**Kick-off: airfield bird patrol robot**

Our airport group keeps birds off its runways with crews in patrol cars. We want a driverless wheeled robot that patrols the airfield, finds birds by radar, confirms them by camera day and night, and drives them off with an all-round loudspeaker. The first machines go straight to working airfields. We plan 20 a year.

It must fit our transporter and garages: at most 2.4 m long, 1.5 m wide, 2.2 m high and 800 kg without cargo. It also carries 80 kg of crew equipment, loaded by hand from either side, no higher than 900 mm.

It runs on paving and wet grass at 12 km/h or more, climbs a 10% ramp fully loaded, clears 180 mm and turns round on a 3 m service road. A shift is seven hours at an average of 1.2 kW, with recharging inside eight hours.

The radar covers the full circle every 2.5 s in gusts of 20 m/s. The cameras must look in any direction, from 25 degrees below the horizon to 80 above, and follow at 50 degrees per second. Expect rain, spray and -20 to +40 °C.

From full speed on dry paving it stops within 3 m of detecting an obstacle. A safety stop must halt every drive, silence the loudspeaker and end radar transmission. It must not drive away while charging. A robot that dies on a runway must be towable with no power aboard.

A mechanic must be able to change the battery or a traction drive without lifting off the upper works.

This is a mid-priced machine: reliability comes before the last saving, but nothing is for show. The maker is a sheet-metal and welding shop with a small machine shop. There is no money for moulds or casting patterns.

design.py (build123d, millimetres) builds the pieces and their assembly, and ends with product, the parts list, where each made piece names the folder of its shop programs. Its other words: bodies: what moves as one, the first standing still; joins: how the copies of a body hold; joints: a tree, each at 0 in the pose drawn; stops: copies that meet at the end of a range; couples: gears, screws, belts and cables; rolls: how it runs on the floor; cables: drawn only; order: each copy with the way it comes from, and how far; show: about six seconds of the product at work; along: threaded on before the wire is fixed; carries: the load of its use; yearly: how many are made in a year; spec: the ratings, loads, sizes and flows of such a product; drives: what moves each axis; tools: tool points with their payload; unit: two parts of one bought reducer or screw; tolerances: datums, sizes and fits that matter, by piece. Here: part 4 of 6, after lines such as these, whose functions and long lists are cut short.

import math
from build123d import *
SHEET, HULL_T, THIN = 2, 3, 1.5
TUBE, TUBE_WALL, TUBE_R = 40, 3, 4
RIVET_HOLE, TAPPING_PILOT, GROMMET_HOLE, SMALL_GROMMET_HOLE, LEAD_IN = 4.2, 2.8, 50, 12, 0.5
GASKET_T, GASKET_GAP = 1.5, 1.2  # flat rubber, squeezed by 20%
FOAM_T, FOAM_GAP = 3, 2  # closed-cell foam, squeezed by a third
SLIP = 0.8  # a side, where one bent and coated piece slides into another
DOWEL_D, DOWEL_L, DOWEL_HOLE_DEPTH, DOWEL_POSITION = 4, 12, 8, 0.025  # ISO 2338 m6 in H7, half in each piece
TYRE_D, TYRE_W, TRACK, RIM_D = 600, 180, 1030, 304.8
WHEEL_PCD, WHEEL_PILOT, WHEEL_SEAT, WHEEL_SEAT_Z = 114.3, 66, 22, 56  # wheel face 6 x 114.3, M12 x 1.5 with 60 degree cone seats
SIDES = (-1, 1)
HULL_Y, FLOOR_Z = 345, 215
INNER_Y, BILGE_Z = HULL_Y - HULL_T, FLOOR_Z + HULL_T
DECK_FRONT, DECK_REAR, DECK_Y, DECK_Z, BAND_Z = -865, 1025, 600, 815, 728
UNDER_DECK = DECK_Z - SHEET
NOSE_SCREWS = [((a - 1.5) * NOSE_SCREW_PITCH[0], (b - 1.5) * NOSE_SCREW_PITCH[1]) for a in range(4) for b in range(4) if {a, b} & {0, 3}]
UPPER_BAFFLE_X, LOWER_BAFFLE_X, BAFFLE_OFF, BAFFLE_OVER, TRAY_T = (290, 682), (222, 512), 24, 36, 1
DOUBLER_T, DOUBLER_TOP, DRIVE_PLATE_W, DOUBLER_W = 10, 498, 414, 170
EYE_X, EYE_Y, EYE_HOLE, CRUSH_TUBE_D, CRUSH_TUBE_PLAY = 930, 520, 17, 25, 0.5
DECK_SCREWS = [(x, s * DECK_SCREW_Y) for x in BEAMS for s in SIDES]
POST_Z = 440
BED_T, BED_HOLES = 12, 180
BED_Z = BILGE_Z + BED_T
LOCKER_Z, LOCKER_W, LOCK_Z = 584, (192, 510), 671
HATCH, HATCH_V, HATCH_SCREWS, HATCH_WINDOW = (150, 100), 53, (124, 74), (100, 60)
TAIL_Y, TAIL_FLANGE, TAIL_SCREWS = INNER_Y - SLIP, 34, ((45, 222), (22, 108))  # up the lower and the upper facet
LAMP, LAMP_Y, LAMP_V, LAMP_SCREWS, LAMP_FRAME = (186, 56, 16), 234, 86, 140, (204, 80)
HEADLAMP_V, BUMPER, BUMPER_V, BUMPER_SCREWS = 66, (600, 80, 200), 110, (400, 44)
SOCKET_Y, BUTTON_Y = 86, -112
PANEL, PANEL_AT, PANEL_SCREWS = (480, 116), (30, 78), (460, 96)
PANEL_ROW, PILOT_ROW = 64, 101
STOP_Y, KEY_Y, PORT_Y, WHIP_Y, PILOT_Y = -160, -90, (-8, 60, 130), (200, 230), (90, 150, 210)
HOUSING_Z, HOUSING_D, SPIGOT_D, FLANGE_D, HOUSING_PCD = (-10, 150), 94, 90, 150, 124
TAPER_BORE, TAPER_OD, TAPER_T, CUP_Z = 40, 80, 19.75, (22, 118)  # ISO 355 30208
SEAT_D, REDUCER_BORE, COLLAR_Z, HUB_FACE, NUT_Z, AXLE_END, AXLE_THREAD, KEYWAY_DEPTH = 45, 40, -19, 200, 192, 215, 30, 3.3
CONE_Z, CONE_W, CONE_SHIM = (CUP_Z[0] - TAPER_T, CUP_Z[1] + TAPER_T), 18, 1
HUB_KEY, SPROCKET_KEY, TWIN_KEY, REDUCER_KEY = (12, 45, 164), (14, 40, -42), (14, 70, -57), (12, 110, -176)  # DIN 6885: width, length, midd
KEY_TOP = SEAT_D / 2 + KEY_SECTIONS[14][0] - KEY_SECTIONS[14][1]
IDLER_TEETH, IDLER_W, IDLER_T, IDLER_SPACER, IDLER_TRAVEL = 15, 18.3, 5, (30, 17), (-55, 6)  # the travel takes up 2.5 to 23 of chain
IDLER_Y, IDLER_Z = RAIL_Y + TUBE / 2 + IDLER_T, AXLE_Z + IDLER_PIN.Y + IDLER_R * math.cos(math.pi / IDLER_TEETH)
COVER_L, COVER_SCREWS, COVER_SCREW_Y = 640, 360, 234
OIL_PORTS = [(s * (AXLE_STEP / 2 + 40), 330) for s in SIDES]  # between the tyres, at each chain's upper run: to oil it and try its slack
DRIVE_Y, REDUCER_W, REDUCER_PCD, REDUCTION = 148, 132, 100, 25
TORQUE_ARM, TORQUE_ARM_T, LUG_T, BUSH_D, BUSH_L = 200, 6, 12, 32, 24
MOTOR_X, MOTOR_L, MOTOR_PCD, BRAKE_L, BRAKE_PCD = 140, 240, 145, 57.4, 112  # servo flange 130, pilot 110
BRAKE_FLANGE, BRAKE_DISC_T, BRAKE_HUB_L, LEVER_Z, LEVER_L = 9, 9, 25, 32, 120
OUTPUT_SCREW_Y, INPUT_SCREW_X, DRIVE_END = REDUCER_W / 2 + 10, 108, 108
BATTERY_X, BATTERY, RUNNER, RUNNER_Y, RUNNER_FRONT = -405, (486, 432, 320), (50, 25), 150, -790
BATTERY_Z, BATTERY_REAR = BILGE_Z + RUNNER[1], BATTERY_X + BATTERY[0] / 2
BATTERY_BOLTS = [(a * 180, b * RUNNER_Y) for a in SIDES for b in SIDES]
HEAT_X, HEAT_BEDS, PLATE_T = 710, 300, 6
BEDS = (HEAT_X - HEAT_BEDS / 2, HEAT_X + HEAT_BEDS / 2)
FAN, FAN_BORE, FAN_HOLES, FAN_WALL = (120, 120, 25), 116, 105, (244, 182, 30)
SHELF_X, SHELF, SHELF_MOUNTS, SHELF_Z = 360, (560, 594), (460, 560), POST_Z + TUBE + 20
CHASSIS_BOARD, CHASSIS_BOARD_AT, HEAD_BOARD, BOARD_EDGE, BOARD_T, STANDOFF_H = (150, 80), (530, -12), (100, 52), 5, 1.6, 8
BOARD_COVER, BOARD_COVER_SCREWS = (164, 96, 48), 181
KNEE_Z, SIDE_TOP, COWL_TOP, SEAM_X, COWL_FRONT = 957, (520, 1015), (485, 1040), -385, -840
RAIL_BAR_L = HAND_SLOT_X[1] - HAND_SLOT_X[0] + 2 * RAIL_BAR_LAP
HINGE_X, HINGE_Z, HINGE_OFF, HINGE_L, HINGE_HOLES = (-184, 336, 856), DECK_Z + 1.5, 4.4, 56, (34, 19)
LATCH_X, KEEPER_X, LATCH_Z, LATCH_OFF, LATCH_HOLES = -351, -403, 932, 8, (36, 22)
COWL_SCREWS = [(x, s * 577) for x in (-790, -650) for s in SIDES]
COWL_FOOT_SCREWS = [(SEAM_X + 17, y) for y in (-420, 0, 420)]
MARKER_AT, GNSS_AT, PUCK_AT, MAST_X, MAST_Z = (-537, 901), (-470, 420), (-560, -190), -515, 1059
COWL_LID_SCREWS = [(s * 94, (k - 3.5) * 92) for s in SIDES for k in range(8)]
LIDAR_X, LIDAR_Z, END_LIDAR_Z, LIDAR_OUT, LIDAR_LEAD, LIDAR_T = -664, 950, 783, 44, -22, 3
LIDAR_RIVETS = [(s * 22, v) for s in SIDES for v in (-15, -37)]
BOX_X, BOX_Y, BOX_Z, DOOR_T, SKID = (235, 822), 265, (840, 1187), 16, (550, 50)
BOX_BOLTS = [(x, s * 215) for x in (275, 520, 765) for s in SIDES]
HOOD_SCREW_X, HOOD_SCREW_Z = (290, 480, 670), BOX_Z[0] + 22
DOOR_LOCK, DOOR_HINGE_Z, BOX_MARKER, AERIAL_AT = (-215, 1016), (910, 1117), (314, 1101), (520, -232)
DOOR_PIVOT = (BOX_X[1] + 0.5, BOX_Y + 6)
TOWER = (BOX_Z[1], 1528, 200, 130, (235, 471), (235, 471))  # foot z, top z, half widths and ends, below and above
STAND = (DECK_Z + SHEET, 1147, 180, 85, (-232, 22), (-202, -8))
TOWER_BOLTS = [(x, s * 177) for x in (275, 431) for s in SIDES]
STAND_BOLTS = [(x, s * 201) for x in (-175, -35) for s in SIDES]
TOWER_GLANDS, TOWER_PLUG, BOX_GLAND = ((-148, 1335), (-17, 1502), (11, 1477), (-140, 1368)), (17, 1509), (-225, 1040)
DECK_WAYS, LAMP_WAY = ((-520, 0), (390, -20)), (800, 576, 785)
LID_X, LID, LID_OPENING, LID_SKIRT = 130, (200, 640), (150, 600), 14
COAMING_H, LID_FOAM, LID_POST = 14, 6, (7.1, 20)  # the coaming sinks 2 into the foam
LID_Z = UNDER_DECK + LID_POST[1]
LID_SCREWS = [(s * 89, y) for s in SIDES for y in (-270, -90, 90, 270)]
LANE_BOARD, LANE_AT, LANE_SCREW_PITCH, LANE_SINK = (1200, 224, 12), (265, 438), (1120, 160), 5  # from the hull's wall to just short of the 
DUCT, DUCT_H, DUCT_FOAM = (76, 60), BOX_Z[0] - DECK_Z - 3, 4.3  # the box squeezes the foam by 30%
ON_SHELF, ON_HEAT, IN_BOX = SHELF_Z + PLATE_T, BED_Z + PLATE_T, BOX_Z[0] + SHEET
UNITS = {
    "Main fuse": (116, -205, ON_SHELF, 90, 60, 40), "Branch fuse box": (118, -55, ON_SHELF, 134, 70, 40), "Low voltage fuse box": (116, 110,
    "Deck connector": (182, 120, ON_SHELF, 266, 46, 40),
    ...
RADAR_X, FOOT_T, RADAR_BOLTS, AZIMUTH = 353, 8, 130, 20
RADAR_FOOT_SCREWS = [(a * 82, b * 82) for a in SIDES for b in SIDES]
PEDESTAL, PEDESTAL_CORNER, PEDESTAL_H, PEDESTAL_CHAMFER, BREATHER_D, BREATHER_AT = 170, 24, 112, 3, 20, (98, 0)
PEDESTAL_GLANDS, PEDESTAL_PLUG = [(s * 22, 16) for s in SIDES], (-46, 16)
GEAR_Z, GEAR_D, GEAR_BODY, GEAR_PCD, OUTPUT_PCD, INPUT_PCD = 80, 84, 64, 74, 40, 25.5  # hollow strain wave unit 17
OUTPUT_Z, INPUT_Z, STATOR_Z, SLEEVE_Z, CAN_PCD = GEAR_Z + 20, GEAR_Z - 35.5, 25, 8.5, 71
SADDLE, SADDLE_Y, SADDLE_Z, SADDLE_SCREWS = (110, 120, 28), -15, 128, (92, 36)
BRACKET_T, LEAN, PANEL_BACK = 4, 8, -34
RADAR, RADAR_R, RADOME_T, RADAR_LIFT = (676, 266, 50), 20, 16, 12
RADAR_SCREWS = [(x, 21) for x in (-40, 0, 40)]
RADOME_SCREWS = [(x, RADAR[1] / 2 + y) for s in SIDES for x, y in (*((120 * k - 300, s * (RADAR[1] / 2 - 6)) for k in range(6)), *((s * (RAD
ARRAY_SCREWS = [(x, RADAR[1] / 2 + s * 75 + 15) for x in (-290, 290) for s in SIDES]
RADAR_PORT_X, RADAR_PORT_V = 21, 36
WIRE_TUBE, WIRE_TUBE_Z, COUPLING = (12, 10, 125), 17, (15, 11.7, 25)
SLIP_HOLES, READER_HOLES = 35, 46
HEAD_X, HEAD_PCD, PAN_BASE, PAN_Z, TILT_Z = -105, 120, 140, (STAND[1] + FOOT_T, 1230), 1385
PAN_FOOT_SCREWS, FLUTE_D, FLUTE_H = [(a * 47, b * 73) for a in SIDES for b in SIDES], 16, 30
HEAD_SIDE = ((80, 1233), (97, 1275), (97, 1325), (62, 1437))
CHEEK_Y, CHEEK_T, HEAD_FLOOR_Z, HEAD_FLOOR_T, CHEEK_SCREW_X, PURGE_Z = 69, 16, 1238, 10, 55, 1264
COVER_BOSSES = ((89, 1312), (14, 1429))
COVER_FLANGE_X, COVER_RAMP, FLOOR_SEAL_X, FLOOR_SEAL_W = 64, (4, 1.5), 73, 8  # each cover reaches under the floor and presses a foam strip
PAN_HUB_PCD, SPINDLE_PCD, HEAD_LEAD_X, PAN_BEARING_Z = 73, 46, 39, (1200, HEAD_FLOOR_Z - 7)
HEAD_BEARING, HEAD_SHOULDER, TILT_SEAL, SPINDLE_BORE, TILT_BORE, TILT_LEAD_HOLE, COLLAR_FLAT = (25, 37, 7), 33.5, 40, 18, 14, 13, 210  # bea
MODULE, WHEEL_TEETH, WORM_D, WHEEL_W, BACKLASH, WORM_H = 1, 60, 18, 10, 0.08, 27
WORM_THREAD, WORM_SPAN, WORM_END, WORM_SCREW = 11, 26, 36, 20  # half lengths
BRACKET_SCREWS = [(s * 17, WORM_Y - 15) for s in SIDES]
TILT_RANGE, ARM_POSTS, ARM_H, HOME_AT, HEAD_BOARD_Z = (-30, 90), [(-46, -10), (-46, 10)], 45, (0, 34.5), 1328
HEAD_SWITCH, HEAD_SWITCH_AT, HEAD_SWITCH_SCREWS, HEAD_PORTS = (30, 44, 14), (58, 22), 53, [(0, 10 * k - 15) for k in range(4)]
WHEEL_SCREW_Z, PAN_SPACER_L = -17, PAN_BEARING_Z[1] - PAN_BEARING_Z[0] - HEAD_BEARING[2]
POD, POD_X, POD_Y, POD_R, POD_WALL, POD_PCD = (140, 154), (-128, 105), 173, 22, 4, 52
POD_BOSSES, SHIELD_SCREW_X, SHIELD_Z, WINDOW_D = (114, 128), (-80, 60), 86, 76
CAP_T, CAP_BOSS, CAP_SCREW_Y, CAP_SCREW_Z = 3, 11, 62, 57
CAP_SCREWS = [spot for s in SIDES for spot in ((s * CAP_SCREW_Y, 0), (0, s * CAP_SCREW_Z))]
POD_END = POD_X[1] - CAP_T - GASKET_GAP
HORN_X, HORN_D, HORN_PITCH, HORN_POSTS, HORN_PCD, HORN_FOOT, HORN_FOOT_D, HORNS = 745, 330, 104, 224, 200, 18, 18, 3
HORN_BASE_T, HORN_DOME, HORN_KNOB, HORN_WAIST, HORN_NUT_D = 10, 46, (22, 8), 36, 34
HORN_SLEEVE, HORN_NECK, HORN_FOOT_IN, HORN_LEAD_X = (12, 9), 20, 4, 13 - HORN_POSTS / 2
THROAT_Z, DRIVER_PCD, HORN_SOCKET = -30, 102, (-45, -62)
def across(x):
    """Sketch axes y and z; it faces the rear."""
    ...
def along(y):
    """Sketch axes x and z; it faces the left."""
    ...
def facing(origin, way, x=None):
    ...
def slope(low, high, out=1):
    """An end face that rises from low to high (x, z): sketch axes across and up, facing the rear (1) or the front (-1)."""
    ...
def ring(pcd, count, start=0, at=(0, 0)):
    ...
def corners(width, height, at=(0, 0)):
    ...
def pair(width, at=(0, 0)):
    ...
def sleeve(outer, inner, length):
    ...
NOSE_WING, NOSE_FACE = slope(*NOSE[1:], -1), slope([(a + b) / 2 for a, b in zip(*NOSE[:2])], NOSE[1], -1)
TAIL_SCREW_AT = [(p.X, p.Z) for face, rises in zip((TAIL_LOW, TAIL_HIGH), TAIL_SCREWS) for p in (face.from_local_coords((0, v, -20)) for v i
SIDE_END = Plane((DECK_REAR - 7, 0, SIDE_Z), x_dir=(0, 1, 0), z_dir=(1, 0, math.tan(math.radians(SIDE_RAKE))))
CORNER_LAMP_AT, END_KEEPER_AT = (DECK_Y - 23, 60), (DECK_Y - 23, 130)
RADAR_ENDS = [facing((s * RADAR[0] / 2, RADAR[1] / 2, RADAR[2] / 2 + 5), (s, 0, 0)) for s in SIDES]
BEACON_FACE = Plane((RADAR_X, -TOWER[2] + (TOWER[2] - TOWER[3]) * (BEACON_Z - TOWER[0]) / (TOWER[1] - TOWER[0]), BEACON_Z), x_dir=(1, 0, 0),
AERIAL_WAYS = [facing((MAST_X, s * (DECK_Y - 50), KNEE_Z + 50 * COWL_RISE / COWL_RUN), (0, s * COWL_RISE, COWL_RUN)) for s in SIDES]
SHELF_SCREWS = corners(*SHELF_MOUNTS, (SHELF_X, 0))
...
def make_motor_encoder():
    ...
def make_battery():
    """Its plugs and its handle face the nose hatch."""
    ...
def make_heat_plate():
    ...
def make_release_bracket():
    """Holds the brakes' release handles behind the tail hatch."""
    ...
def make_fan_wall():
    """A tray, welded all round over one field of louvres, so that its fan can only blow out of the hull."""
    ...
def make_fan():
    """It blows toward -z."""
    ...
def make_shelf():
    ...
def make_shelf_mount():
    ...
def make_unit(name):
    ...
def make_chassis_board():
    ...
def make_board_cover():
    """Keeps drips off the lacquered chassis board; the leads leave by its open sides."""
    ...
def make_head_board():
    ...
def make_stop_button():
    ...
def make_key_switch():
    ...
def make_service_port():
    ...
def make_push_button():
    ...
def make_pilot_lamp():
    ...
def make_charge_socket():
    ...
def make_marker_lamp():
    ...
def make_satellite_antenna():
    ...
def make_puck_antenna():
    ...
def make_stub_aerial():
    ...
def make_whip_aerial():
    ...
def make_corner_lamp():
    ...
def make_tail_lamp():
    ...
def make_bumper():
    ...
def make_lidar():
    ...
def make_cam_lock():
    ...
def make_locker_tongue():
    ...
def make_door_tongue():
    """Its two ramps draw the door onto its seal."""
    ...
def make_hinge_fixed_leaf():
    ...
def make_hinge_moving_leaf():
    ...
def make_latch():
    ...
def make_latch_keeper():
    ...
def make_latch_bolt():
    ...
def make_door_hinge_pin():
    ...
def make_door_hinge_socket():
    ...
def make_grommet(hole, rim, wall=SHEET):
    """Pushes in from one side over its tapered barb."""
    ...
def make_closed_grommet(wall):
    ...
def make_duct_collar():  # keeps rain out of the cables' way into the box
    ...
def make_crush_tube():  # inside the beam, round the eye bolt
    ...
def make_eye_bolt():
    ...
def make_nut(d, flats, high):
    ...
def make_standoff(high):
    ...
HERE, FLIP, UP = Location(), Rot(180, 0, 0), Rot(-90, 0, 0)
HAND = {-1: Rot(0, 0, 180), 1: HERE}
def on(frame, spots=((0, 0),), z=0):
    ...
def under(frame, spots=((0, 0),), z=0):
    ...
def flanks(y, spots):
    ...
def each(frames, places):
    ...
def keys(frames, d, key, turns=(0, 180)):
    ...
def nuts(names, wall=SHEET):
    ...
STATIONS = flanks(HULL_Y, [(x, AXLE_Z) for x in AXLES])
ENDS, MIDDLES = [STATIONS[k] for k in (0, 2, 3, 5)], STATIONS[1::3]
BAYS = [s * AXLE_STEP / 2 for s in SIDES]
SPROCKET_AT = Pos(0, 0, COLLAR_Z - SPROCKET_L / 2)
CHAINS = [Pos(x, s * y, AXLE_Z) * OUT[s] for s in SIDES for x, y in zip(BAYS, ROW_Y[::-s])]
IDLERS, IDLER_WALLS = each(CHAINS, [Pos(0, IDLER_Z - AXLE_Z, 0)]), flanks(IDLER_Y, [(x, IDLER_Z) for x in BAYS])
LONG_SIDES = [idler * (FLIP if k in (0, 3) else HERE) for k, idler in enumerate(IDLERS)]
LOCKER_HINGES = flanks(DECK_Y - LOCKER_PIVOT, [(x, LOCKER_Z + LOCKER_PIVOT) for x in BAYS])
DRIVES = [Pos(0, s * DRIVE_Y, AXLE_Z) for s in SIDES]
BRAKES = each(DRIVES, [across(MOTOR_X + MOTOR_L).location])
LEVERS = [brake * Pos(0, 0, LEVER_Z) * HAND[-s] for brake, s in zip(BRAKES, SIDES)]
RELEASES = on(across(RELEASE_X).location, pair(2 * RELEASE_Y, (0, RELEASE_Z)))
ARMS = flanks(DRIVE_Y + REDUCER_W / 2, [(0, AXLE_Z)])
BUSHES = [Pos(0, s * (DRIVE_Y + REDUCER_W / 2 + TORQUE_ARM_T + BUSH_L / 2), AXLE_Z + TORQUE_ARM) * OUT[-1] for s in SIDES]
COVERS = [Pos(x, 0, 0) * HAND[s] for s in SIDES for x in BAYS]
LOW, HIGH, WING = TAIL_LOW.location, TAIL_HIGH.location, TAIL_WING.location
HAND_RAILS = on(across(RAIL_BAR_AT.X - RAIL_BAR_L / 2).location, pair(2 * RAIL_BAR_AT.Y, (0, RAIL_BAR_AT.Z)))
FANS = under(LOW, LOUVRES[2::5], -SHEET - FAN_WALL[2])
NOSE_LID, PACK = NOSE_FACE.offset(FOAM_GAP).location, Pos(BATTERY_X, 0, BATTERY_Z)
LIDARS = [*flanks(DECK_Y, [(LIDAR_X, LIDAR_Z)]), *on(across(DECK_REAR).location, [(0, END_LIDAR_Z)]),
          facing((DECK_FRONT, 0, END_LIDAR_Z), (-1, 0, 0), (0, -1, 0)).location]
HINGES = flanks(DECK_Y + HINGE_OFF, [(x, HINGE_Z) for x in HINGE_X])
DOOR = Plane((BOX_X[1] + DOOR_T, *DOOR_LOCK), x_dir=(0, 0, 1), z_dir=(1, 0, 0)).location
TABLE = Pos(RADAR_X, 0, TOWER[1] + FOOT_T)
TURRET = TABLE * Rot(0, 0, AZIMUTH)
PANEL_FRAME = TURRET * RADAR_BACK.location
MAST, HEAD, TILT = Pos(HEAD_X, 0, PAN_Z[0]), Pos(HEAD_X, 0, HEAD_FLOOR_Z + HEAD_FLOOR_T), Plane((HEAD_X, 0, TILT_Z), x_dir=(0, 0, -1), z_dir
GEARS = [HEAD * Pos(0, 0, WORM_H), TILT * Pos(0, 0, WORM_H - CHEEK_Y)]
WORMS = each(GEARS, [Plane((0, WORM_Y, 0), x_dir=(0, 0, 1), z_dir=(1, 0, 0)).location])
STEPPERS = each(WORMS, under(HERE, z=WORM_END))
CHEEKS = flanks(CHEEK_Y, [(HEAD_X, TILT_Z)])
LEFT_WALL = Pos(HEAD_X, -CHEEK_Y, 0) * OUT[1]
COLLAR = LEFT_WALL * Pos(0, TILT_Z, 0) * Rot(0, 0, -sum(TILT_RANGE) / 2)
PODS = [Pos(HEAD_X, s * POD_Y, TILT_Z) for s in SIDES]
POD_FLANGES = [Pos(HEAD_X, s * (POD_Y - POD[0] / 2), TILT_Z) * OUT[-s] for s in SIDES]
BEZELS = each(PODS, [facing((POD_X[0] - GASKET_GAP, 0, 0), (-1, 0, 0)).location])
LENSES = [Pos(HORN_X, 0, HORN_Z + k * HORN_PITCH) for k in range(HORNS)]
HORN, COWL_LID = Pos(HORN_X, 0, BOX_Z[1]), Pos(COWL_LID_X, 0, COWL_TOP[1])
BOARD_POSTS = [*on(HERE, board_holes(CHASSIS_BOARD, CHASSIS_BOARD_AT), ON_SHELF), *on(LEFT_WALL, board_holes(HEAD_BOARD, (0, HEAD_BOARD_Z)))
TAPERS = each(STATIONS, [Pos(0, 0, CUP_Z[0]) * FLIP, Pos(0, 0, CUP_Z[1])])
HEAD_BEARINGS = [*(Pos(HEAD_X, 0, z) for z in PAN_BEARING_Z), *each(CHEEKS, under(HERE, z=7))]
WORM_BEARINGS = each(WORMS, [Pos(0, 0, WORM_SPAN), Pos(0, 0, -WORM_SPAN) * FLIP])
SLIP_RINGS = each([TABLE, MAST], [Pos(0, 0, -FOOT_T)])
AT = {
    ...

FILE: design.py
    "Battery runner": [Pos(0, s * RUNNER_Y, BILGE_Z + RUNNER[1] / 2) for s in SIDES], "Battery stop": [Pos(BATTERY_REAR, s * RUNNER_Y, BILGE_Z) for s in SIDES],
    **{name: [Pos(sum(ends) / 2, 0, 0) * HAND[s] for s in SIDES] for name, ends in (("Baffle", UPPER_BAFFLE_X), ("Lower baffle", LOWER_BAFFLE_X))},
    "Nose gasket": [NOSE_FACE.location], "Nose hatch": [NOSE_LID], "Oil port plug": flanks(HULL_Y, OIL_PORTS),
    "Drive plate": MIDDLES, "Axle doubler": ENDS, "Idler bracket": IDLER_WALLS, "Torque lug": BUSHES,
    "Deck boss": on(HERE, DECK_SCREWS, UNDER_DECK), "Bearer boss": on(HERE, SHELF_SCREWS, POST_Z + TUBE),
    "Locker": flanks(HULL_Y, [(x, 0) for x in BAYS]), **{name: flanks(DECK_Y, [(x, 0) for x in BAYS]) for name in ("Locker door", "Locker seal")},
    "Cam lock": [*flanks(DECK_Y, [(x, LOCK_Z) for x in BAYS]), DOOR], "Locker tongue": flanks(DECK_Y, [(x, LOCK_Z) for x in BAYS]), "Door tongue": [DOOR],
    "Sill leaf": LOCKER_HINGES, "Flap leaf": LOCKER_HINGES, "Bumper": on(NOSE_LID, [(0, BUMPER_V)], SHEET), "Headlamp": on(NOSE_WING.location, pair(2 * LAMP_Y, (0, HEADLAMP_V))),
    # Running gear
    "Tyre": each(STATIONS, [Pos(0, 0, TRACK / 2 - HULL_Y)]), "Rim": each(STATIONS, [Pos(0, 0, TRACK / 2 - HULL_Y)]),
    "Wheel bolt": each(STATIONS, on(HERE, ring(WHEEL_PCD, 6), TRACK / 2 - HULL_Y + WHEEL_SEAT_Z)),
    "Bearing housing": STATIONS, "End axle": ENDS, "Drive axle": MIDDLES, "Wheel hub": STATIONS, "Taper bearing outer ring": TAPERS, "Taper bearing inner ring": TAPERS,
    "Cone spacer": each(STATIONS, [Pos(0, 0, CONE_Z[0] + CONE_W)]), "Cone shim": each(STATIONS, [Pos(0, 0, CONE_Z[1] - CONE_W - CONE_SHIM)]), "Axle nut": each(STATIONS, [Pos(0, 0, NUT_Z)]),
    "Shaft seal": [*each(STATIONS, [Pos(0, 0, HOUSING_Z[0] + 1), Pos(0, 0, HOUSING_Z[1] - 1) * FLIP]), *under(TABLE, z=PEDESTAL_H), *under(MAST, z=PAN_Z[1] - PAN_Z[0])],
    "Hub key": keys(STATIONS, TAPER_BORE, HUB_KEY), "Sprocket key": keys(ENDS, SEAT_D, SPROCKET_KEY), "Twin key": keys(MIDDLES, SEAT_D, TWIN_KEY), "Reducer key": keys(MIDDLES, REDUCER_BORE, REDUCER_KEY, [0]),
    "Sprocket": [station * SPROCKET_AT * Rot(0, turn, 0) for station, turn in zip(ENDS, (0, 180, 180, 0))], "Twin sprocket": each(MIDDLES, [SPROCKET_AT]),
    "Chain": CHAINS, "Wear strip": [Pos(chain.position.X, chain.position.Y, BILGE_Z) for chain in CHAINS], "Chain cover": COVERS,
    "Idler sprocket": IDLERS, "Idler inner ring": each(IDLERS, [Pos(0, 0, -IDLER_W / 2)]), "Idler nut": each(IDLER_WALLS, [Pos(0, 0, -IDLER_T)]), "Idler plate": flanks(HULL_Y, [(x, IDLER_Z) for x in BAYS]),
    "Long idler spacer": each(LONG_SIDES, [Pos(0, 0, IDLER_W / 2)]), "Short idler spacer": each(LONG_SIDES, under(HERE, z=-IDLER_W / 2)),
    **{name: DRIVES for name in ("Reducer case", "Reducer output", "Reducer input", "Drive motor", "Drive motor shaft")},
    "Torque arm": ARMS, "Torque bush": BUSHES, "Torque washer": each(ARMS, under(HERE, [(0, TORQUE_ARM)])), "Torque nut": each(ARMS, [Pos(0, TORQUE_ARM, TORQUE_ARM_T + BUSH_L)]),
    "Brake": BRAKES, "Brake hub": BRAKES, "Brake disc": BRAKES, "Brake circlip": each(BRAKES, [Pos(0, 0, BRAKE_HUB_L)]), "Motor encoder": each(BRAKES, [Pos(0, 0, BRAKE_L)]),
    "Brake lever": LEVERS, "Release switch": LEVERS, "Release guide": RELEASES, "Release handle": RELEASES, "Release nut": each(RELEASES, under(HERE, z=-HULL_T)),
    # Electrics
    "Battery": [PACK],
    "Heat plate": [Pos(0, 0, BED_Z)], "Fan wall": FANS, "Fan": FANS, "Shelf": [Pos(0, 0, SHELF_Z)], "Shelf mount": on(HERE, SHELF_SCREWS, POST_Z + TUBE),
    **{name: unit_places(name) for name in UNITS},
    "Board standoff": BOARD_POSTS, "Chassis board": on(HERE, [CHASSIS_BOARD_AT], ON_SHELF + STANDOFF_H), "Head board": on(LEFT_WALL, [(0, HEAD_BOARD_Z)], STANDOFF_H),
    "Board cover": on(HERE, [CHASSIS_BOARD_AT], ON_SHELF), "Head switch": on(HEAD, [HEAD_SWITCH_AT]),
    # Tail
    "Hatch": on(LOW, [(0, HATCH_V)]), **{name: on(HIGH, pair(2 * LAMP_Y, (0, LAMP_V))) for name in ("Lamp frame", "Lamp guard", "Tail lamp")},
    "Charge socket": on(HIGH, [(SOCKET_Y, LAMP_V)]), "Power button": on(HIGH, [(BUTTON_Y, LAMP_V)]), "Control panel": [WING],
    "Stop button": on(WING, [(STOP_Y, PANEL_ROW)], SHEET), "Key switch": on(WING, [(KEY_Y, PANEL_ROW)], SHEET), "Service port": on(WING, [(y, PANEL_ROW) for y in PORT_Y], SHEET),
    "Whip aerial": [WING * Pos(y, PANEL_ROW, SHEET) * Rot(0, 0, turn) for y, turn in zip(WHIP_Y, (12, -16))], "Pilot lamp": on(WING, [(y, PILOT_ROW) for y in PILOT_Y], SHEET),
    # Deck
    "Eye bolt": [Pos(EYE_X, s * EYE_Y, DECK_Z) * Rot(0, 0, 45) for s in SIDES], "Eye nut": under(HERE, [(EYE_X, s * EYE_Y) for s in SIDES], UNDER_DECK - TUBE),
    "Grommet": [*on(HERE, DECK_WAYS, DECK_Z), *on(HERE, DECK_WAYS[1:], IN_BOX), Pos(RADAR_X, 0, BOX_Z[1])],
    "Lane board": [Pos(LANE_AT[0], s * LANE_AT[1], DECK_Z) for s in SIDES],
    "Coaming": [Pos(LID_X, 0, DECK_Z) * HAND[s] for s in SIDES], "Lid post": on(Pos(LID_X, 0, UNDER_DECK), LID_SCREWS), "Lid gasket": [Pos(LID_X, 0, LID_Z)], "Deck lid": [Pos(LID_X, 0, LID_Z)],
    "Deck plug": on(HERE, SHELF_SCREWS[2:], DECK_Z), "Duct collar": on(HERE, DECK_WAYS[1:], DECK_Z), "Duct gasket": on(HERE, DECK_WAYS[1:], DECK_Z + DUCT_H),
    "Lead grommet": [*(way.location for way in AERIAL_WAYS), *each(LIDARS, [Pos(0, LIDAR_LEAD, 0)]), *(Pos(LAMP_WAY[0], s * LAMP_WAY[1], DECK_Z) for s in SIDES),
                     *under(NOSE_LID, [(0, BUMPER_V)])],
    "Hull grommet": flanks(HULL_Y, [LAMP_WAY[::2]]), "Crush tube": [Pos(EYE_X, s * EYE_Y, UNDER_DECK - TUBE + TUBE_WALL) * HAND[s] for s in SIDES],
    "Cowl front": [slope((cowl_front(DECK_Z) + 6, DECK_Z), (cowl_front(KNEE_Z) + 6, KNEE_Z), -1).location], "Cowl back": [Pos(0, 0, DECK_Z)],
    "Aerial bracket": [Pos(MAST_X, 0, 0) * HAND[s] for s in SIDES], "Stub aerial": [Pos(MAST_X, s * (DECK_Y - 50), MAST_Z) for s in SIDES],
    "Satellite antenna": [Pos(GNSS_AT[0], s * GNSS_AT[1], COWL_TOP[1]) for s in SIDES], "Puck antenna": [Pos(*PUCK_AT, COWL_TOP[1] + FOAM_GAP + SHEET)],
    "Cowl gasket": [COWL_LID], "Cowl lid": on(COWL_LID, z=FOAM_GAP),
    "Marker lamp": [*flanks(DECK_Y, [MARKER_AT]), flanks(BOX_Y, [BOX_MARKER])[0]],
    "Lidar bracket": LIDARS, "Lidar": each(LIDARS, [Pos(0, -LIDAR_T, LIDAR_OUT) * Rot(90, 0, 0)]),
    "Side cap": [SIDE_END.location * Rot(0, 90 - 90 * s, 0) for s in SIDES], "Corner lamp": on(SIDE_END.location, pair(2 * CORNER_LAMP_AT[0], (0, CORNER_LAMP_AT[1])), SHEET / 2),
    "Left drop side": [HAND[-1]], "Left liner": [HAND[-1]], "Right liner": [HERE], "Rail bar": HAND_RAILS, "Rail cap": each(HAND_RAILS, [FLIP, Pos(0, 0, RAIL_BAR_L)]),
    "Hinge fixed leaf": HINGES, "Hinge moving leaf": HINGES,
    "Latch": flanks(DECK_Y, [(LATCH_X, LATCH_Z)]), "Latch bolt": [Pos(LATCH_X, s * (DECK_Y + LATCH_OFF), LATCH_Z) for s in SIDES],
    "Latch keeper": [*flanks(DECK_Y, [(KEEPER_X, LATCH_Z)]), *each(on(SIDE_END.location, pair(2 * END_KEEPER_AT[0], (0, END_KEEPER_AT[1])), SHEET / 2), [Rot(0, 0, 90)])],
    # Box, tower and stand
    "Skid": [Pos(0, y, (DECK_Z + BOX_Z[0]) / 2) for _, y in BOX_BOLTS[:2]], "Skid spacer": [*on(HERE, BOX_BOLTS, DECK_Z + SHEET), *on(PACK, BATTERY_BOLTS, SHEET - RUNNER[1])], "Door seal": [HERE],
    "Box front": [across(BOX_X[0]).location], "Box sill": [across(BOX_X[1]).location], "Roof channel": [Pos(x, 0, BOX_Z[1] - SHEET) for x in ROOF_CHANNEL_X],
    "Door hinge pin": [Pos(*DOOR_PIVOT, z) for z in DOOR_HINGE_Z], "Door hinge socket": [Pos(*DOOR_PIVOT, z) for z in DOOR_HINGE_Z],
    "Tower front": [trestle_end(TOWER, 0).location], "Tower back": [trestle_end(TOWER, 1).location], "Stand plate": [trestle_end(STAND, end).location for end in (0, 1)],
    "Tower foot": [Pos(RADAR_X, y, TOWER[0]) for _, y in TOWER_BOLTS[:2]], "Stand leg": [Pos(HEAD_X, 0, 0) * HAND[s] for s in SIDES], "Stand top": [Pos(HEAD_X, 0, STAND[1])],
    "Beacon": [BEACON_FACE.location], "Radio aerial": [Pos(*AERIAL_AT, BOX_Z[1])],
    "Blanking plug": [*on(trestle_end(TOWER, 1).location, [(TOWER_PLUG[0], TOWER_PLUG[1] - TOWER[0])]), *on(TABLE * across(PEDESTAL / 2).location, [PEDESTAL_PLUG])],
    "Gland": [*on(trestle_end(TOWER, 1).location, [(y, z - TOWER[0]) for y, z in TOWER_GLANDS]), *under(across(BOX_X[0]).location, [BOX_GLAND]), *on(TABLE * across(PEDESTAL / 2).location, PEDESTAL_GLANDS),
              *on(TURRET * along(SADDLE_Y - SADDLE[1] / 2).location, pair(2 * RADAR_PORT_X, (0, SADDLE_Z + SADDLE[2] / 2))),
              *under(PANEL_FRAME, pair(-2 * RADAR_PORT_X, (0, RADAR_PORT_V)), -BRACKET_T), *on(MAST * across(PAN_BASE / 2).location, [(0, 30)])],
    # Radar
    **{name: [TABLE] for name in ("Radar foot", "Radar pedestal", "Rotor sleeve")}, "Radar motor housing": [TABLE * HAND[-1]],
    "Radar gear case": on(TABLE, z=GEAR_Z), "Radar gear output": on(TURRET, z=GEAR_Z), "Radar gear input": on(TABLE, z=GEAR_Z),
    "Radar stator": on(TABLE, z=STATOR_Z), "Radar rotor": on(TABLE, z=STATOR_Z - 2), "Encoder ring": on(TABLE, z=SLEEVE_Z + 0.7), "Encoder reader": [TABLE],
    "Slip ring": SLIP_RINGS, "Slip ring rotor": SLIP_RINGS, "Wire tube": each([TABLE, MAST], [Pos(0, 0, WIRE_TUBE_Z)]), "Slip ring coupling": each([TABLE, MAST], [Pos(0, 0, 2)]),
    "Radar neck": [TURRET], "Radar saddle": on(TURRET, z=SADDLE_Z), "Saddle lid": on(TURRET, z=SADDLE_Z + SADDLE[2]), "Radar bracket": [TURRET],
    "Radar case": [PANEL_FRAME], "Radar array": on(PANEL_FRAME, z=12), "Radome gasket": on(PANEL_FRAME, z=RADAR[2]), "Radome": on(PANEL_FRAME, z=RADAR[2]),
    "Radome screw": on(PANEL_FRAME, RADOME_SCREWS, RADAR[2] + RADOME_T), "Vent plug": [PANEL_FRAME * end.location * Pos(*BREATHER_AT, -3) for end in RADAR_ENDS],
    # Camera head
    "Pan foot": [MAST], "Pan base": [MAST], "Pan spindle": [MAST], "Pan hub": on(HEAD, z=-HEAD_FLOOR_T), "Head floor": on(HEAD, z=-HEAD_FLOOR_T), "Wheel spacer": on(HEAD, z=-HEAD_FLOOR_T),
    **{name: on(HEAD_BEARINGS[0], z=HEAD_BEARING[2]) for name in ("Inner pan spacer", "Outer pan spacer")},
    "Foot dowel": [*on(TABLE, CAN_DOWELS, -DOWEL_L / 2), *on(MAST, SPINDLE_DOWELS + BASE_DOWELS, -DOWEL_L / 2)], "Bracket dowel": each(GEARS, on(HERE, BRACKET_DOWELS, -WORM_H - DOWEL_L / 2)),
    "Head dowel": [*on(HEAD, HUB_DOWELS, -HEAD_FLOOR_T - DOWEL_L / 2), *flanks(CHEEK_Y - DOWEL_L / 2, [(HEAD_X + x, HEAD_FLOOR_Z + HEAD_FLOOR_T / 2) for x, _ in CHEEK_DOWELS])],
    "Head bearing outer ring": HEAD_BEARINGS, "Head bearing inner ring": HEAD_BEARINGS, "Worm bearing outer ring": WORM_BEARINGS, "Worm bearing inner ring": WORM_BEARINGS,
    "Worm wheel": GEARS, "Worm bracket": GEARS, "Worm": WORMS, "Shim ring": each(WORMS, [Pos(0, 0, WORM_SPAN + 7)]), "Stepper": STEPPERS, "Stepper shaft": STEPPERS,
    "Arm standoff": on(HEAD, ARM_POSTS), "Tube arm": on(HEAD, z=ARM_H), "Head cheek": CHEEKS, "Head cover": [Pos(HEAD_X, 0, TILT_Z) * HAND[s] for s in SIDES],
    "Tilt shaft": [TILT], "Lead bush": [TILT * across(HEAD_BEARING[0] / 2).location], "Tilt seal": each(CHEEKS, under(HERE, z=CHEEK_T)), "Stop collar": [COLLAR], "Stop pin": on(LEFT_WALL, STOP_PINS, 12),
    "Cheek gasket": each(CHEEKS, [Pos(0, 0, -GASKET_GAP)]), "Ridge seal": [Pos(HEAD_X, 0, HEAD_SIDE[-1][1])], "Bezel gasket": each(BEZELS, [Pos(0, 0, -GASKET_GAP)]),
    "Floor seal": under(HEAD, pair(2 * FLOOR_SEAL_X), -HEAD_FLOOR_T), "Sensor": [*on(HEAD, [HOME_AT]), *on(LEFT_WALL, LIMIT_SENSORS)],
    "Pod flange": POD_FLANGES, "Left pod": PODS[:1], "Right pod": PODS[1:], "Daylight camera": PODS[:1], "Thermal camera": PODS[1:], "Sunshield": PODS,
    "Camera carrier": [pod * HAND[-s] for pod, s in zip(PODS, SIDES)], "Pod bezel": BEZELS, "Glass window": on(BEZELS[0], z=10), "Germanium window": on(BEZELS[1], z=10),
    "Cap gasket": each(PODS, [across(POD_END).location]), "Pod cap": each(PODS, [across(POD_END + GASKET_GAP).location]),
    # Loudspeaker
    "Horn base": [HORN], "Horn foot": on(HORN, ring(HORN_POSTS, 4), HORN_BASE_T), "Horn bowl": LENSES, "Horn crown": LENSES, "Horn driver": each(LENSES, [Pos(0, 0, THROAT_Z)]),
    **{name: on(HORN, ring(HORN_POSTS, 4), HORN_BASE_T + HORN_FOOT + HORN_FOOT_IN) for name in ("Horn sleeve", "Horn spring")},
    "Horn socket": on(HORN, [HORN_SOCKET], HORN_BASE_T), "Horn nut": on(LENSES[-1], ring(HORN_POSTS, 4), HORN_PITCH / 2),
}
AT |= {
    "Panel nut": nuts(["Charge socket", "Power button", "Stop button", "Key switch", "Service port", "Beacon"]),
    "Fitting nut": [*nuts(["Whip aerial", "Pilot lamp", "Stub aerial", "Satellite antenna", "Puck antenna", "Marker lamp", "Radio aerial"]), *nuts(["Gland"])[:5], *nuts(["Blanking plug"])[:1]],
    "Lock nut": nuts(["Cam lock"], THIN),
    "Clinch nut M8": under(HERE, BOX_BOLTS + STAND_BOLTS + LANE_SCREWS, UNDER_DECK),
    "Clinch nut M6": [*each(flanks(TAIL_Y - SHEET, TAIL_SCREW_AT), [FLIP]), *under(HERE, COWL_FOOT_SCREWS, UNDER_DECK), *on(HERE, COWL_SCREWS, DECK_Z + SHEET),
                      *each(flanks(BOX_Y - 2 * SHEET - SLIP, [(x, HOOD_SCREW_Z) for x in HOOD_SCREW_X]), [FLIP]), *under(TABLE, RADAR_FOOT_SCREWS, -FOOT_T - SHEET)],
    "Clinch nut M5": [*under(WING, corners(*PANEL_SCREWS, PANEL_AT), -SHEET), *under(LOW, corners(*HATCH_SCREWS, (0, HATCH_V)), -SHEET),
                      *under(COWL_LID, COWL_LID_SCREWS, -SHEET), *under(MAST, PAN_FOOT_SCREWS, -FOOT_T - SHEET), *under(NOSE_FACE.location, NOSE_SCREWS, -HULL_T)],
    "Clinch nut M4": [*each(FANS, under(HERE, corners(FAN_HOLES, FAN_HOLES), -TRAY_T)), *under(HERE, unit_screws(IN_BOX), BOX_Z[0])],
    "Hinge rivet": [place for up in SIDES for place in each(HINGES, on(HERE, pair(HINGE_HOLES[0], (0, up * HINGE_HOLES[1])), SHEET - HINGE_OFF))],
    "Latch rivet": [*each(AT["Latch"], on(HERE, corners(*LATCH_HOLES), SHEET)), *each(AT["Latch keeper"], on(HERE, ring(LATCH_HOLES[1], 2, 90), SHEET))],
    "Bracket rivet": each(LIDARS, on(HERE, LIDAR_RIVETS, LIDAR_T)),
}

# Screws: standard, thread, length, places
SCREWS = {
    "Housing bolt": ("ISO4762", 10, 25, each(STATIONS, on(HERE, ring(HOUSING_PCD, 6), DOUBLER_T + 10))),
    "Sprocket set screw": ("ISO4026", 8, 16, each(STATIONS, [SPROCKET_AT * Pos(0, KEY_TOP + 16, 0) * UP])),
    "Idler bolt": ("ISO4017", 16, 100, each(AT["Idler plate"], [Pos(0, 0, HULL_T)])),
    "Cover screw": ("ISO7380", 4, 8, each(COVERS, on(HERE, pair(COVER_SCREWS, (0, COVER_SCREW_Y)), BILGE_Z + TUBE + THIN))),
    "Motor bolt": ("ISO4762", 8, 25, each(DRIVES, on(across(MOTOR_X + 12).location, ring(MOTOR_PCD, 4, 45)))),
    "Output set screw": ("ISO4026", 8, 10, [drive * facing((-REDUCER_BORE / 2 - 10, s * OUTPUT_SCREW_Y, 0), (-1, 0, 0)).location for drive, s in zip(DRIVES, SIDES)]),
    "Input set screw": ("ISO4026", 5, 6, each(DRIVES, [Pos(INPUT_SCREW_X, 0, 19.5)])),
    "Brake screw": ("ISO4762", 6, 70, each(BRAKES, on(HERE, ring(BRAKE_PCD, 3, 90), BRAKE_L))),
    "Encoder screw": ("ISO4762", 4, 10, each(BRAKES, on(HERE, pair(72), BRAKE_L + 3))),
    "Reducer bolt": ("ISO4017", 10, 25, each(ARMS, on(HERE, ring(REDUCER_PCD, 4, 45), TORQUE_ARM_T))),
    "Torque bolt": ("ISO4017", 12, 50, each(AT["Torque washer"], [Pos(0, 0, 2.5)])),
    "Bumper screw": ("ISO4762", 6, 12, under(NOSE_LID, corners(*BUMPER_SCREWS, (0, BUMPER_V)))),
    "Nose screw": ("ISO7380", 5, 12, on(NOSE_LID, NOSE_SCREWS, SHEET)),
    "Battery bolt": ("ISO4762", 8, 40, under(PACK, BATTERY_BOLTS, FLOOR_Z - BATTERY_Z)),
    "Heat plate bolt": ("ISO4762", 10, 16, on(HERE, ring(BED_HOLES, 2, -90, (BEDS[0], 0)), ON_HEAT)),
    "Release bracket bolt": ("ISO4762", 10, 20, on(HERE, ring(BED_HOLES, 2, -90, (BEDS[1], 0)), ON_HEAT + HULL_T)),
    "Fan screw": ("ISO7380", 4, 30, each(FANS, on(HERE, corners(FAN_HOLES, FAN_HOLES), FAN[2]))),

    "Unit screw": ("ISO4762", 4, 8, [place for z in (ON_HEAT, IN_BOX, ON_SHELF) for place in on(HERE, unit_screws(z), z + 3)]),
    "Shelf screw": ("ISO4762", 6, 12, each(AT["Shelf mount"], [Pos(0, 0, 20 + PLATE_T)])),
    "Board screw": ("ISO4762", 3, 6, each(BOARD_POSTS, [Pos(0, 0, STANDOFF_H + BOARD_T)])),
    "Board cover screw": ("ISO4762", 4, 8, on(AT["Board cover"][0], pair(BOARD_COVER_SCREWS), THIN)),
    "Tail screw": ("ISO7380", 6, 12, flanks(HULL_Y, TAIL_SCREW_AT)),
    "Panel screw": ("ISO7380", 5, 8, [*on(WING, corners(*PANEL_SCREWS, PANEL_AT), SHEET), *on(LOW, corners(*HATCH_SCREWS, (0, HATCH_V)), HULL_T)]),
    "Lamp screw": ("ISO7380", 5, 10, each(AT["Tail lamp"] + AT["Headlamp"], under(HERE, pair(LAMP_SCREWS), -SHEET))),
    "Deck screw": ("ISO7380", 8, 16, on(HERE, DECK_SCREWS, DECK_Z)),
    "Lid screw": ("ISO7380", 5, 10, on(AT["Deck lid"][0], LID_SCREWS, SHEET)),
    "Lane screw": ("ISO7380", 8, 16, on(HERE, LANE_SCREWS, DECK_Z + LANE_BOARD[2] - LANE_SINK)),
    "Cowl screw": ("ISO7380", 6, 12, [*on(HERE, COWL_FOOT_SCREWS, DECK_Z + SHEET), *under(HERE, COWL_SCREWS, UNDER_DECK)]),
    "Cowl lid screw": ("ISO7380", 5, 10, on(AT["Cowl lid"][0], COWL_LID_SCREWS, SHEET)),
    "Lidar screw": ("ISO7380", 4, 10, each(LIDARS, [Pos(x, 0, LIDAR_OUT) * UP for x, _ in pair(48)])),
    "Box bolt": ("ISO4762", 8, 35, on(HERE, BOX_BOLTS, IN_BOX)),
    "Hood screw": ("ISO7380", 6, 12, flanks(BOX_Y, [(x, HOOD_SCREW_Z) for x in HOOD_SCREW_X])),
    "Trestle bolt": ("ISO4762", 8, 12, [*under(HERE, TOWER_BOLTS, BOX_Z[1] - 2 * SHEET), *on(HERE, STAND_BOLTS, STAND[0])]),
    "Foot bolt": ("ISO4762", 8, 25, [*under(TABLE, corners(RADAR_BOLTS, RADAR_BOLTS), -FOOT_T - SHEET), *under(MAST, ring(HEAD_PCD, 4, 45), -FOOT_T - SHEET)]),
    "Foot screw": ("ISO4762", 4, 16, [*under(TABLE, ring(CAN_PCD, 4, 45), -FOOT_T), *under(MAST, ring(SPINDLE_PCD, 4, 45), -FOOT_T)]),
    "Radar foot screw": ("ISO4762", 6, 16, on(TABLE, RADAR_FOOT_SCREWS)),
    "Pan foot screw": ("ISO4762", 5, 16, on(MAST, PAN_FOOT_SCREWS)),
    "Slip ring screw": ("ISO4762", 4, 10, each(SLIP_RINGS, under(HERE, pair(SLIP_HOLES), -3))),
    "Reader screw": ("ISO4762", 3, 12, under(TABLE, ring(READER_HOLES, 2, 90), -FOOT_T)),
    "Rotor screw": ("ISO4762", 3, 40, under(TABLE, ring(INPUT_PCD, 6), SLEEVE_Z)),
    "Gear screw": ("ISO4762", 3, 14, on(TABLE, ring(GEAR_PCD, 12), GEAR_Z + 7)),
    "Neck screw": ("ISO4762", 3, 35, on(TURRET, ring(OUTPUT_PCD, 12), SADDLE_Z + 3)),
    "Saddle screw": ("ISO7380", 6, 16, [*on(TURRET, corners(*SADDLE_SCREWS, (0, 10)), SADDLE_Z + SADDLE[2] + SHEET + BRACKET_T), *under(PANEL_FRAME, RADAR_SCREWS, -BRACKET_T)]),
    "Array screw": ("ISO4762", 4, 8, on(PANEL_FRAME, ARRAY_SCREWS, 15)),
    "Pan hub screw": ("ISO4762", 4, 12, on(HEAD, ring(PAN_HUB_PCD, 4, 45), -4.2)),
    "Wheel set screw": ("ISO4026", 5, 8, [GEARS[1] * Pos(0, 19.5, WHEEL_SCREW_Z) * UP]),
    "Home screw": ("ISO4026", 5, 16, [GEARS[0] * Pos(0, 27.5, WHEEL_SCREW_Z) * UP]),  # holds the pan wheel; the home sensor passes 1 off its end, and 10.5 off the wheel's hub
    "Head switch screw": ("ISO4762", 3, 10, on(HEAD, ring(HEAD_SWITCH_SCREWS, 2, 90, HEAD_SWITCH_AT), SHEET)),
    "Worm set screw": ("ISO4026", 3, 5, each(WORMS, [Pos(7, 0, WORM_SCREW) * Rot(0, 90, 0)])),
    "Stepper screw": ("ISO4762", 3, 14, each(STEPPERS, on(HERE, corners(31, 31), 10))),
    "Bracket screw": ("ISO4762", 4, 12, each(GEARS, on(HERE, BRACKET_SCREWS, 6 - WORM_H))),
    "Arm screw": ("ISO4762", 3, 8, on(HEAD, ARM_POSTS, ARM_H + BRACKET_T)),
    "Cheek screw": ("ISO4762", 5, 20, flanks(CHEEK_Y + CHEEK_T - 6, pair(2 * CHEEK_SCREW_X, (HEAD_X, HEAD_FLOOR_Z + HEAD_FLOOR_T / 2)))),
    "Head cover screw": ("TAPPING", 3.5, 25, flanks(CHEEK_Y + CHEEK_T - 4, [(HEAD_X + s * x, z) for x, z in COVER_BOSSES for s in SIDES])),
    "Stop screw": ("ISO4026", 5, 25, [COLLAR * Pos(0, 36.5, 8) * UP]),
    "Pod set screw": ("ISO4026", 6, 8, each(POD_FLANGES, [Pos(0, 19.5, 11) * UP])),
    "Pod screw": ("ISO4762", 4, 14, each(POD_FLANGES, on(HERE, ring(POD_PCD, 4, 45), 5))),
    "Camera screw": ("ISO4762", 4, 10, each(PODS, under(HERE, pair(70), -44))),
    "Bezel screw": ("TAPPING", 3.5, 16, each(BEZELS, on(HERE, corners(*POD_BOSSES), 4))),
    "Cap screw": ("TAPPING", 3.5, 16, each(AT["Pod cap"], on(HERE, CAP_SCREWS, CAP_T))),
    "Purge screw": ("ISO7380", 6, 8, flanks(CHEEK_Y + CHEEK_T, [(HEAD_X, PURGE_Z)])),
    "Shield screw": ("TAPPING", 3.5, 13, each(PODS, on(HERE, [(x, 0) for x in SHIELD_SCREW_X], SHIELD_Z))),
    "Horn bolt": ("ISO4762", 8, 16, [Pos(x, y, BOX_Z[1] - SHEET * (2 if x < HORN_X else 1)) * FLIP for x, y in HORN_BOLTS]),
    "Tie rod": ("ROD", 8, 350, on(HORN, ring(HORN_POSTS, 4), 350.6)),
    "Driver screw": ("TAPPING", 3.5, 13, each(AT["Horn driver"], on(HERE, ring(DRIVER_PCD, 3), 4))),
}
AT |= {name: screw[3] for name, screw in SCREWS.items()}


def copies(name, piece):
    return [place * piece for place in AT[name]]


if __name__ == "__main__":
    assembly = Compound(children=[
        *copies("Hull floor", make_hull_floor()),  # Hull floor
        *copies("Tail plate", make_tail_plate()),  # Tail plate
        *copies("Deck", make_deck()),  # Deck
        *copies("Cowl", make_cowl()),  # Cowl
        *copies("Cowl lid", make_cowl_lid()),  # Cowl lid
        *copies("Cowl gasket", make_cowl_gasket()),  # Cowl gasket
        *copies("Right drop side", make_right_drop_side()),  # Right drop side
        *copies("Box floor", make_box_floor()),  # Box floor
        *copies("Box hood", make_box_hood()),  # Box hood
        *copies("Box front", make_box_front()),  # Box front
        *copies("Box sill", make_box_sill()),  # Box sill
        *copies("Roof channel", make_roof_channel()),  # Roof channel
        *copies("Box door", make_box_door()),  # Box door
        *copies("Tower", make_tower()),  # Tower
        *copies("Fan wall", make_fan_wall()),  # Fan wall
        *copies("Release bracket", make_release_bracket()),  # Release bracket
        *copies("Hull side", make_hull_side()),  # Hull side
        *copies("Nose wing", make_nose_wing()),  # Nose wing
        *copies("Tail wing", make_tail_wing()),  # Tail wing
        *copies("Floor rail", make_floor_rail()),  # Floor rail
        *copies("Post", make_post()),  # Post
        *copies("Cross beam", make_cross_beam()),  # Cross beam
        *copies("Bearer", make_bearer()),  # Bearer
        *copies("Deck rib", make_deck_rib()),  # Deck rib
        *copies("Bed bar", make_bed_bar()),  # Bed bar
        *copies("Battery runner", make_battery_runner()),  # Battery runner
        *copies("Battery stop", make_battery_stop()),  # Battery stop
        *copies("Nose hatch", make_nose_hatch()),  # Nose hatch
        *copies("Nose gasket", make_nose_gasket()),  # Nose gasket
        *copies("Oil port plug", make_closed_grommet(HULL_T)),  # Oil port plug
        *copies("Drive plate", make_drive_plate()),  # Drive plate
        *copies("Axle doubler", make_axle_doubler()),  # Axle doubler
        *copies("Idler bracket", make_idler_bracket()),  # Idler bracket
        *copies("Torque lug", make_torque_lug()),  # Torque lug
        *copies("Baffle", make_baffle()),  # Baffle
        *copies("Lower baffle", make_lower_baffle()),  # Lower baffle
        *copies("Deck boss", make_deck_boss()),  # Deck boss
        *copies("Bearer boss", make_bearer_boss()),  # Bearer boss
        *copies("Locker", make_locker()),  # Locker
        *copies("Locker door", make_locker_door()),  # Locker door
        *copies("Sill leaf", make_sill_leaf()),  # Sill leaf
        *copies("Flap leaf", make_flap_leaf()),  # Flap leaf
        *copies("Locker seal", make_locker_seal()),  # Locker seal
        *copies("Cam lock", make_cam_lock()),  # Cam lock
        *copies("Locker tongue", make_locker_tongue()),  # Locker tongue
        *copies("Door tongue", make_door_tongue()),  # Door tongue
        *copies("Tyre", make_tyre()),  # Tyre
        *copies("Rim", make_rim()),  # Rim
        *copies("Wheel bolt", make_wheel_bolt()),  # Wheel bolt
        *copies("Bearing housing", make_bearing_housing()),  # Bearing housing
        *copies("End axle", make_end_axle()),  # End axle
        *copies("Drive axle", make_drive_axle()),  # Drive axle
        *copies("Wheel hub", make_wheel_hub()),  # Wheel hub
        *copies("Taper bearing outer ring", make_taper_cup()),  # Taper bearing outer ring
        *copies("Taper bearing inner ring", make_taper_cone()),  # Taper bearing inner ring
        *copies("Cone spacer", make_cone_spacer()),  # Cone spacer
        *copies("Cone shim", make_cone_shim()),  # Cone shim
        *copies("Axle nut", make_axle_nut()),  # Axle nut
        *copies("Shaft seal", make_shaft_seal()),  # Shaft seal
        *copies("Hub key", make_key(HUB_KEY)),  # Hub key
        *copies("Sprocket key", make_key(SPROCKET_KEY)),  # Sprocket key
        *copies("Twin key", make_key(TWIN_KEY)),  # Twin key
        *copies("Reducer key", make_key(REDUCER_KEY)),  # Reducer key
        *copies("Sprocket", make_sprocket()),  # Sprocket
        *copies("Twin sprocket", make_twin_sprocket()),  # Twin sprocket
        *copies("Chain", make_chain()),  # Chain
        *copies("Wear strip", make_wear_strip()),  # Wear strip
        *copies("Idler sprocket", make_idler_sprocket()),  # Idler sprocket
        *copies("Idler inner ring", sleeve(24.3, 16.2, IDLER_W)),  # Idler inner ring
        *copies("Long idler spacer", make_long_idler_spacer()),  # Long idler spacer
        *copies("Short idler spacer", make_short_idler_spacer()),  # Short idler spacer
        *copies("Idler nut", make_idler_nut()),  # Idler nut
        *copies("Idler plate", make_idler_plate()),  # Idler plate
        *copies("Chain cover", make_chain_cover()),  # Chain cover
        *copies("Reducer case", make_reducer_case()),  # Reducer case
        *copies("Reducer output", make_reducer_output()),  # Reducer output
        *copies("Reducer input", make_reducer_input()),  # Reducer input
        *copies("Torque arm", make_torque_arm()),  # Torque arm
        *copies("Torque bush", make_torque_bush()),  # Torque bush
        *copies("Torque washer", sleeve(24, 13, 2.5)),  # Torque washer
        *copies("Torque nut", make_nut(12, 18, 10.8)),  # Torque nut
        *copies("Drive motor", make_drive_motor()),  # Drive motor
        *copies("Drive motor shaft", make_drive_motor_shaft()),  # Drive motor shaft
        *copies("Brake", make_brake()),  # Brake
        *copies("Brake lever", make_brake_lever()),  # Brake lever
        *copies("Release switch", make_release_switch()),  # Release switch
        *copies("Brake hub", make_brake_hub()),  # Brake hub
        *copies("Brake circlip", make_brake_circlip()),  # Brake circlip
        *copies("Release guide", make_release_guide()),  # Release guide
        *copies("Release handle", make_release_handle()),  # Release handle
        *copies("Release nut", make_nut(16, 19, 2.8)),  # Release nut
        *copies("Brake disc", make_brake_disc()),  # Brake disc
        *copies("Motor encoder", make_motor_encoder()),  # Motor encoder
        *copies("Battery", make_battery()),  # Battery
        *copies("Heat plate", make_heat_plate()),  # Heat plate
        *copies("Fan", make_fan()),  # Fan
        *copies("Shelf", make_shelf()),  # Shelf
        *copies("Shelf mount", make_shelf_mount()),  # Shelf mount
        *copies("Main fuse", make_unit("Main fuse")),  # Main fuse
        *copies("Main contactor", make_unit("Main contactor")),  # Main contactor
        *copies("Bus bar", make_unit("Bus bar")),  # Bus bar
        *copies("Charge contactor", make_unit("Charge contactor")),  # Charge contactor
        *copies("Deck connector", make_unit("Deck connector")),  # Deck connector
        *copies("Branch fuse box", make_unit("Branch fuse box")),  # Branch fuse box
        *copies("Converter 24 V", make_unit("Converter 24 V")),  # Converter 24 V
        *copies("Converter 12 V", make_unit("Converter 12 V")),  # Converter 12 V
        *copies("Safety relay", make_unit("Safety relay")),  # Safety relay
        *copies("Low voltage fuse box", make_unit("Low voltage fuse box")),  # Low voltage fuse box
        *copies("Computer", make_unit("Computer")),  # Computer
        *copies("Network switch", make_unit("Network switch")),  # Network switch
        *copies("Router", make_unit("Router")),  # Router
        *copies("Inertial receiver", make_unit("Inertial receiver")),  # Inertial receiver
        *copies("Motor driver", make_unit("Motor driver")),  # Motor driver
        *copies("Amplifier", make_unit("Amplifier")),  # Amplifier
        *copies("Radar driver", make_unit("Radar driver")),  # Radar driver
        *copies("Payload hub", make_unit("Payload hub")),  # Payload hub
        *copies("Payload contactor", make_unit("Payload contactor")),  # Payload contactor
        *copies("Roadside radio", make_unit("Roadside radio")),  # Roadside radio
        *copies("Board standoff", make_standoff(STANDOFF_H)),  # Board standoff
        *copies("Chassis board", make_chassis_board()),  # Chassis board
        *copies("Board cover", make_board_cover()),  # Board cover
        *copies("Head board", make_head_board()),  # Head board
        *copies("Hatch", make_hatch()),  # Hatch
        *copies("Lamp guard", make_lamp_guard()),  # Lamp guard
        *copies("Lamp frame", make_lamp_frame()),  # Lamp frame
        *copies("Tail lamp", make_tail_lamp()),  # Tail lamp
        *copies("Headlamp", make_tail_lamp()),  # Headlamp
        *copies("Bumper", make_bumper()),  # Bumper
        *copies("Charge socket", make_charge_socket()),  # Charge socket
        *copies("Power button", make_push_button()),  # Power button
        *copies("Control panel", make_control_panel()),  # Control panel
        *copies("Stop button", make_stop_button()),  # Stop button
        *copies("Key switch", make_key_switch()),  # Key switch
        *copies("Service port", make_service_port()),  # Service port
        *copies("Whip aerial", make_whip_aerial()),  # Whip aerial
        *copies("Pilot lamp", make_pilot_lamp()),  # Pilot lamp
        *copies("Eye bolt", make_eye_bolt()),  # Eye bolt
        *copies("Eye nut", make_nut(16, 24, 14.8)),  # Eye nut
        *copies("Grommet", make_grommet(GROMMET_HOLE, 4)),  # Grommet
        *copies("Lid gasket", make_lid_gasket()),  # Lid gasket
        *copies("Deck lid", make_deck_lid()),  # Deck lid
        *copies("Deck plug", make_closed_grommet(SHEET)),  # Deck plug
        *copies("Lane board", make_lane_board()),  # Lane board
        *copies("Coaming", make_coaming()),  # Coaming
        *copies("Lid post", sleeve(LID_POST[0], 5, LID_POST[1])),  # Lid post
        *copies("Duct collar", make_duct_collar()),  # Duct collar
        *copies("Duct gasket", sleeve(*DUCT, DUCT_FOAM)),  # Duct gasket
        *copies("Lead grommet", make_grommet(SMALL_GROMMET_HOLE, 2)),  # Lead grommet
        *copies("Hull grommet", make_grommet(SMALL_GROMMET_HOLE, 2, HULL_T)),  # Hull grommet
        *copies("Crush tube", make_crush_tube()),  # Crush tube
        *copies("Cowl front", make_cowl_front()),  # Cowl front
        *copies("Cowl back", make_cowl_back()),  # Cowl back
        *copies("Aerial bracket", make_aerial_bracket()),  # Aerial bracket
        *copies("Stub aerial", make_stub_aerial()),  # Stub aerial
        *copies("Satellite antenna", make_satellite_antenna()),  # Satellite antenna
        *copies("Puck antenna", make_puck_antenna()),  # Puck antenna
        *copies("Marker lamp", make_marker_lamp()),  # Marker lamp
        *copies("Lidar bracket", make_lidar_bracket()),  # Lidar bracket
        *copies("Lidar", make_lidar()),  # Lidar
        *copies("Side cap", make_side_cap()),  # Side cap
        *copies("Corner lamp", make_corner_lamp()),  # Corner lamp
        *copies("Left drop side", make_left_drop_side()),  # Left drop side
        *copies("Left liner", make_left_liner()),  # Left liner
        *copies("Right liner", make_right_liner()),  # Right liner
        *copies("Rail bar", make_rail_bar()),  # Rail bar
        *copies("Rail cap", make_rail_cap()),  # Rail cap
        *copies("Hinge fixed leaf", make_hinge_fixed_leaf()),  # Hinge fixed leaf
        *copies("Hinge moving leaf", make_hinge_moving_leaf()),  # Hinge moving leaf
        *copies("Latch", make_latch()),  # Latch
        *copies("Latch bolt", make_latch_bolt()),  # Latch bolt
        *copies("Latch keeper", make_latch_keeper()),  # Latch keeper
        *copies("Skid", make_skid()),  # Skid
        *copies("Skid spacer", make_skid_spacer()),  # Skid spacer
        *copies("Door seal", make_door_seal()),  # Door seal
        *copies("Door hinge pin", make_door_hinge_pin()),  # Door hinge pin
        *copies("Door hinge socket", make_door_hinge_socket()),  # Door hinge socket
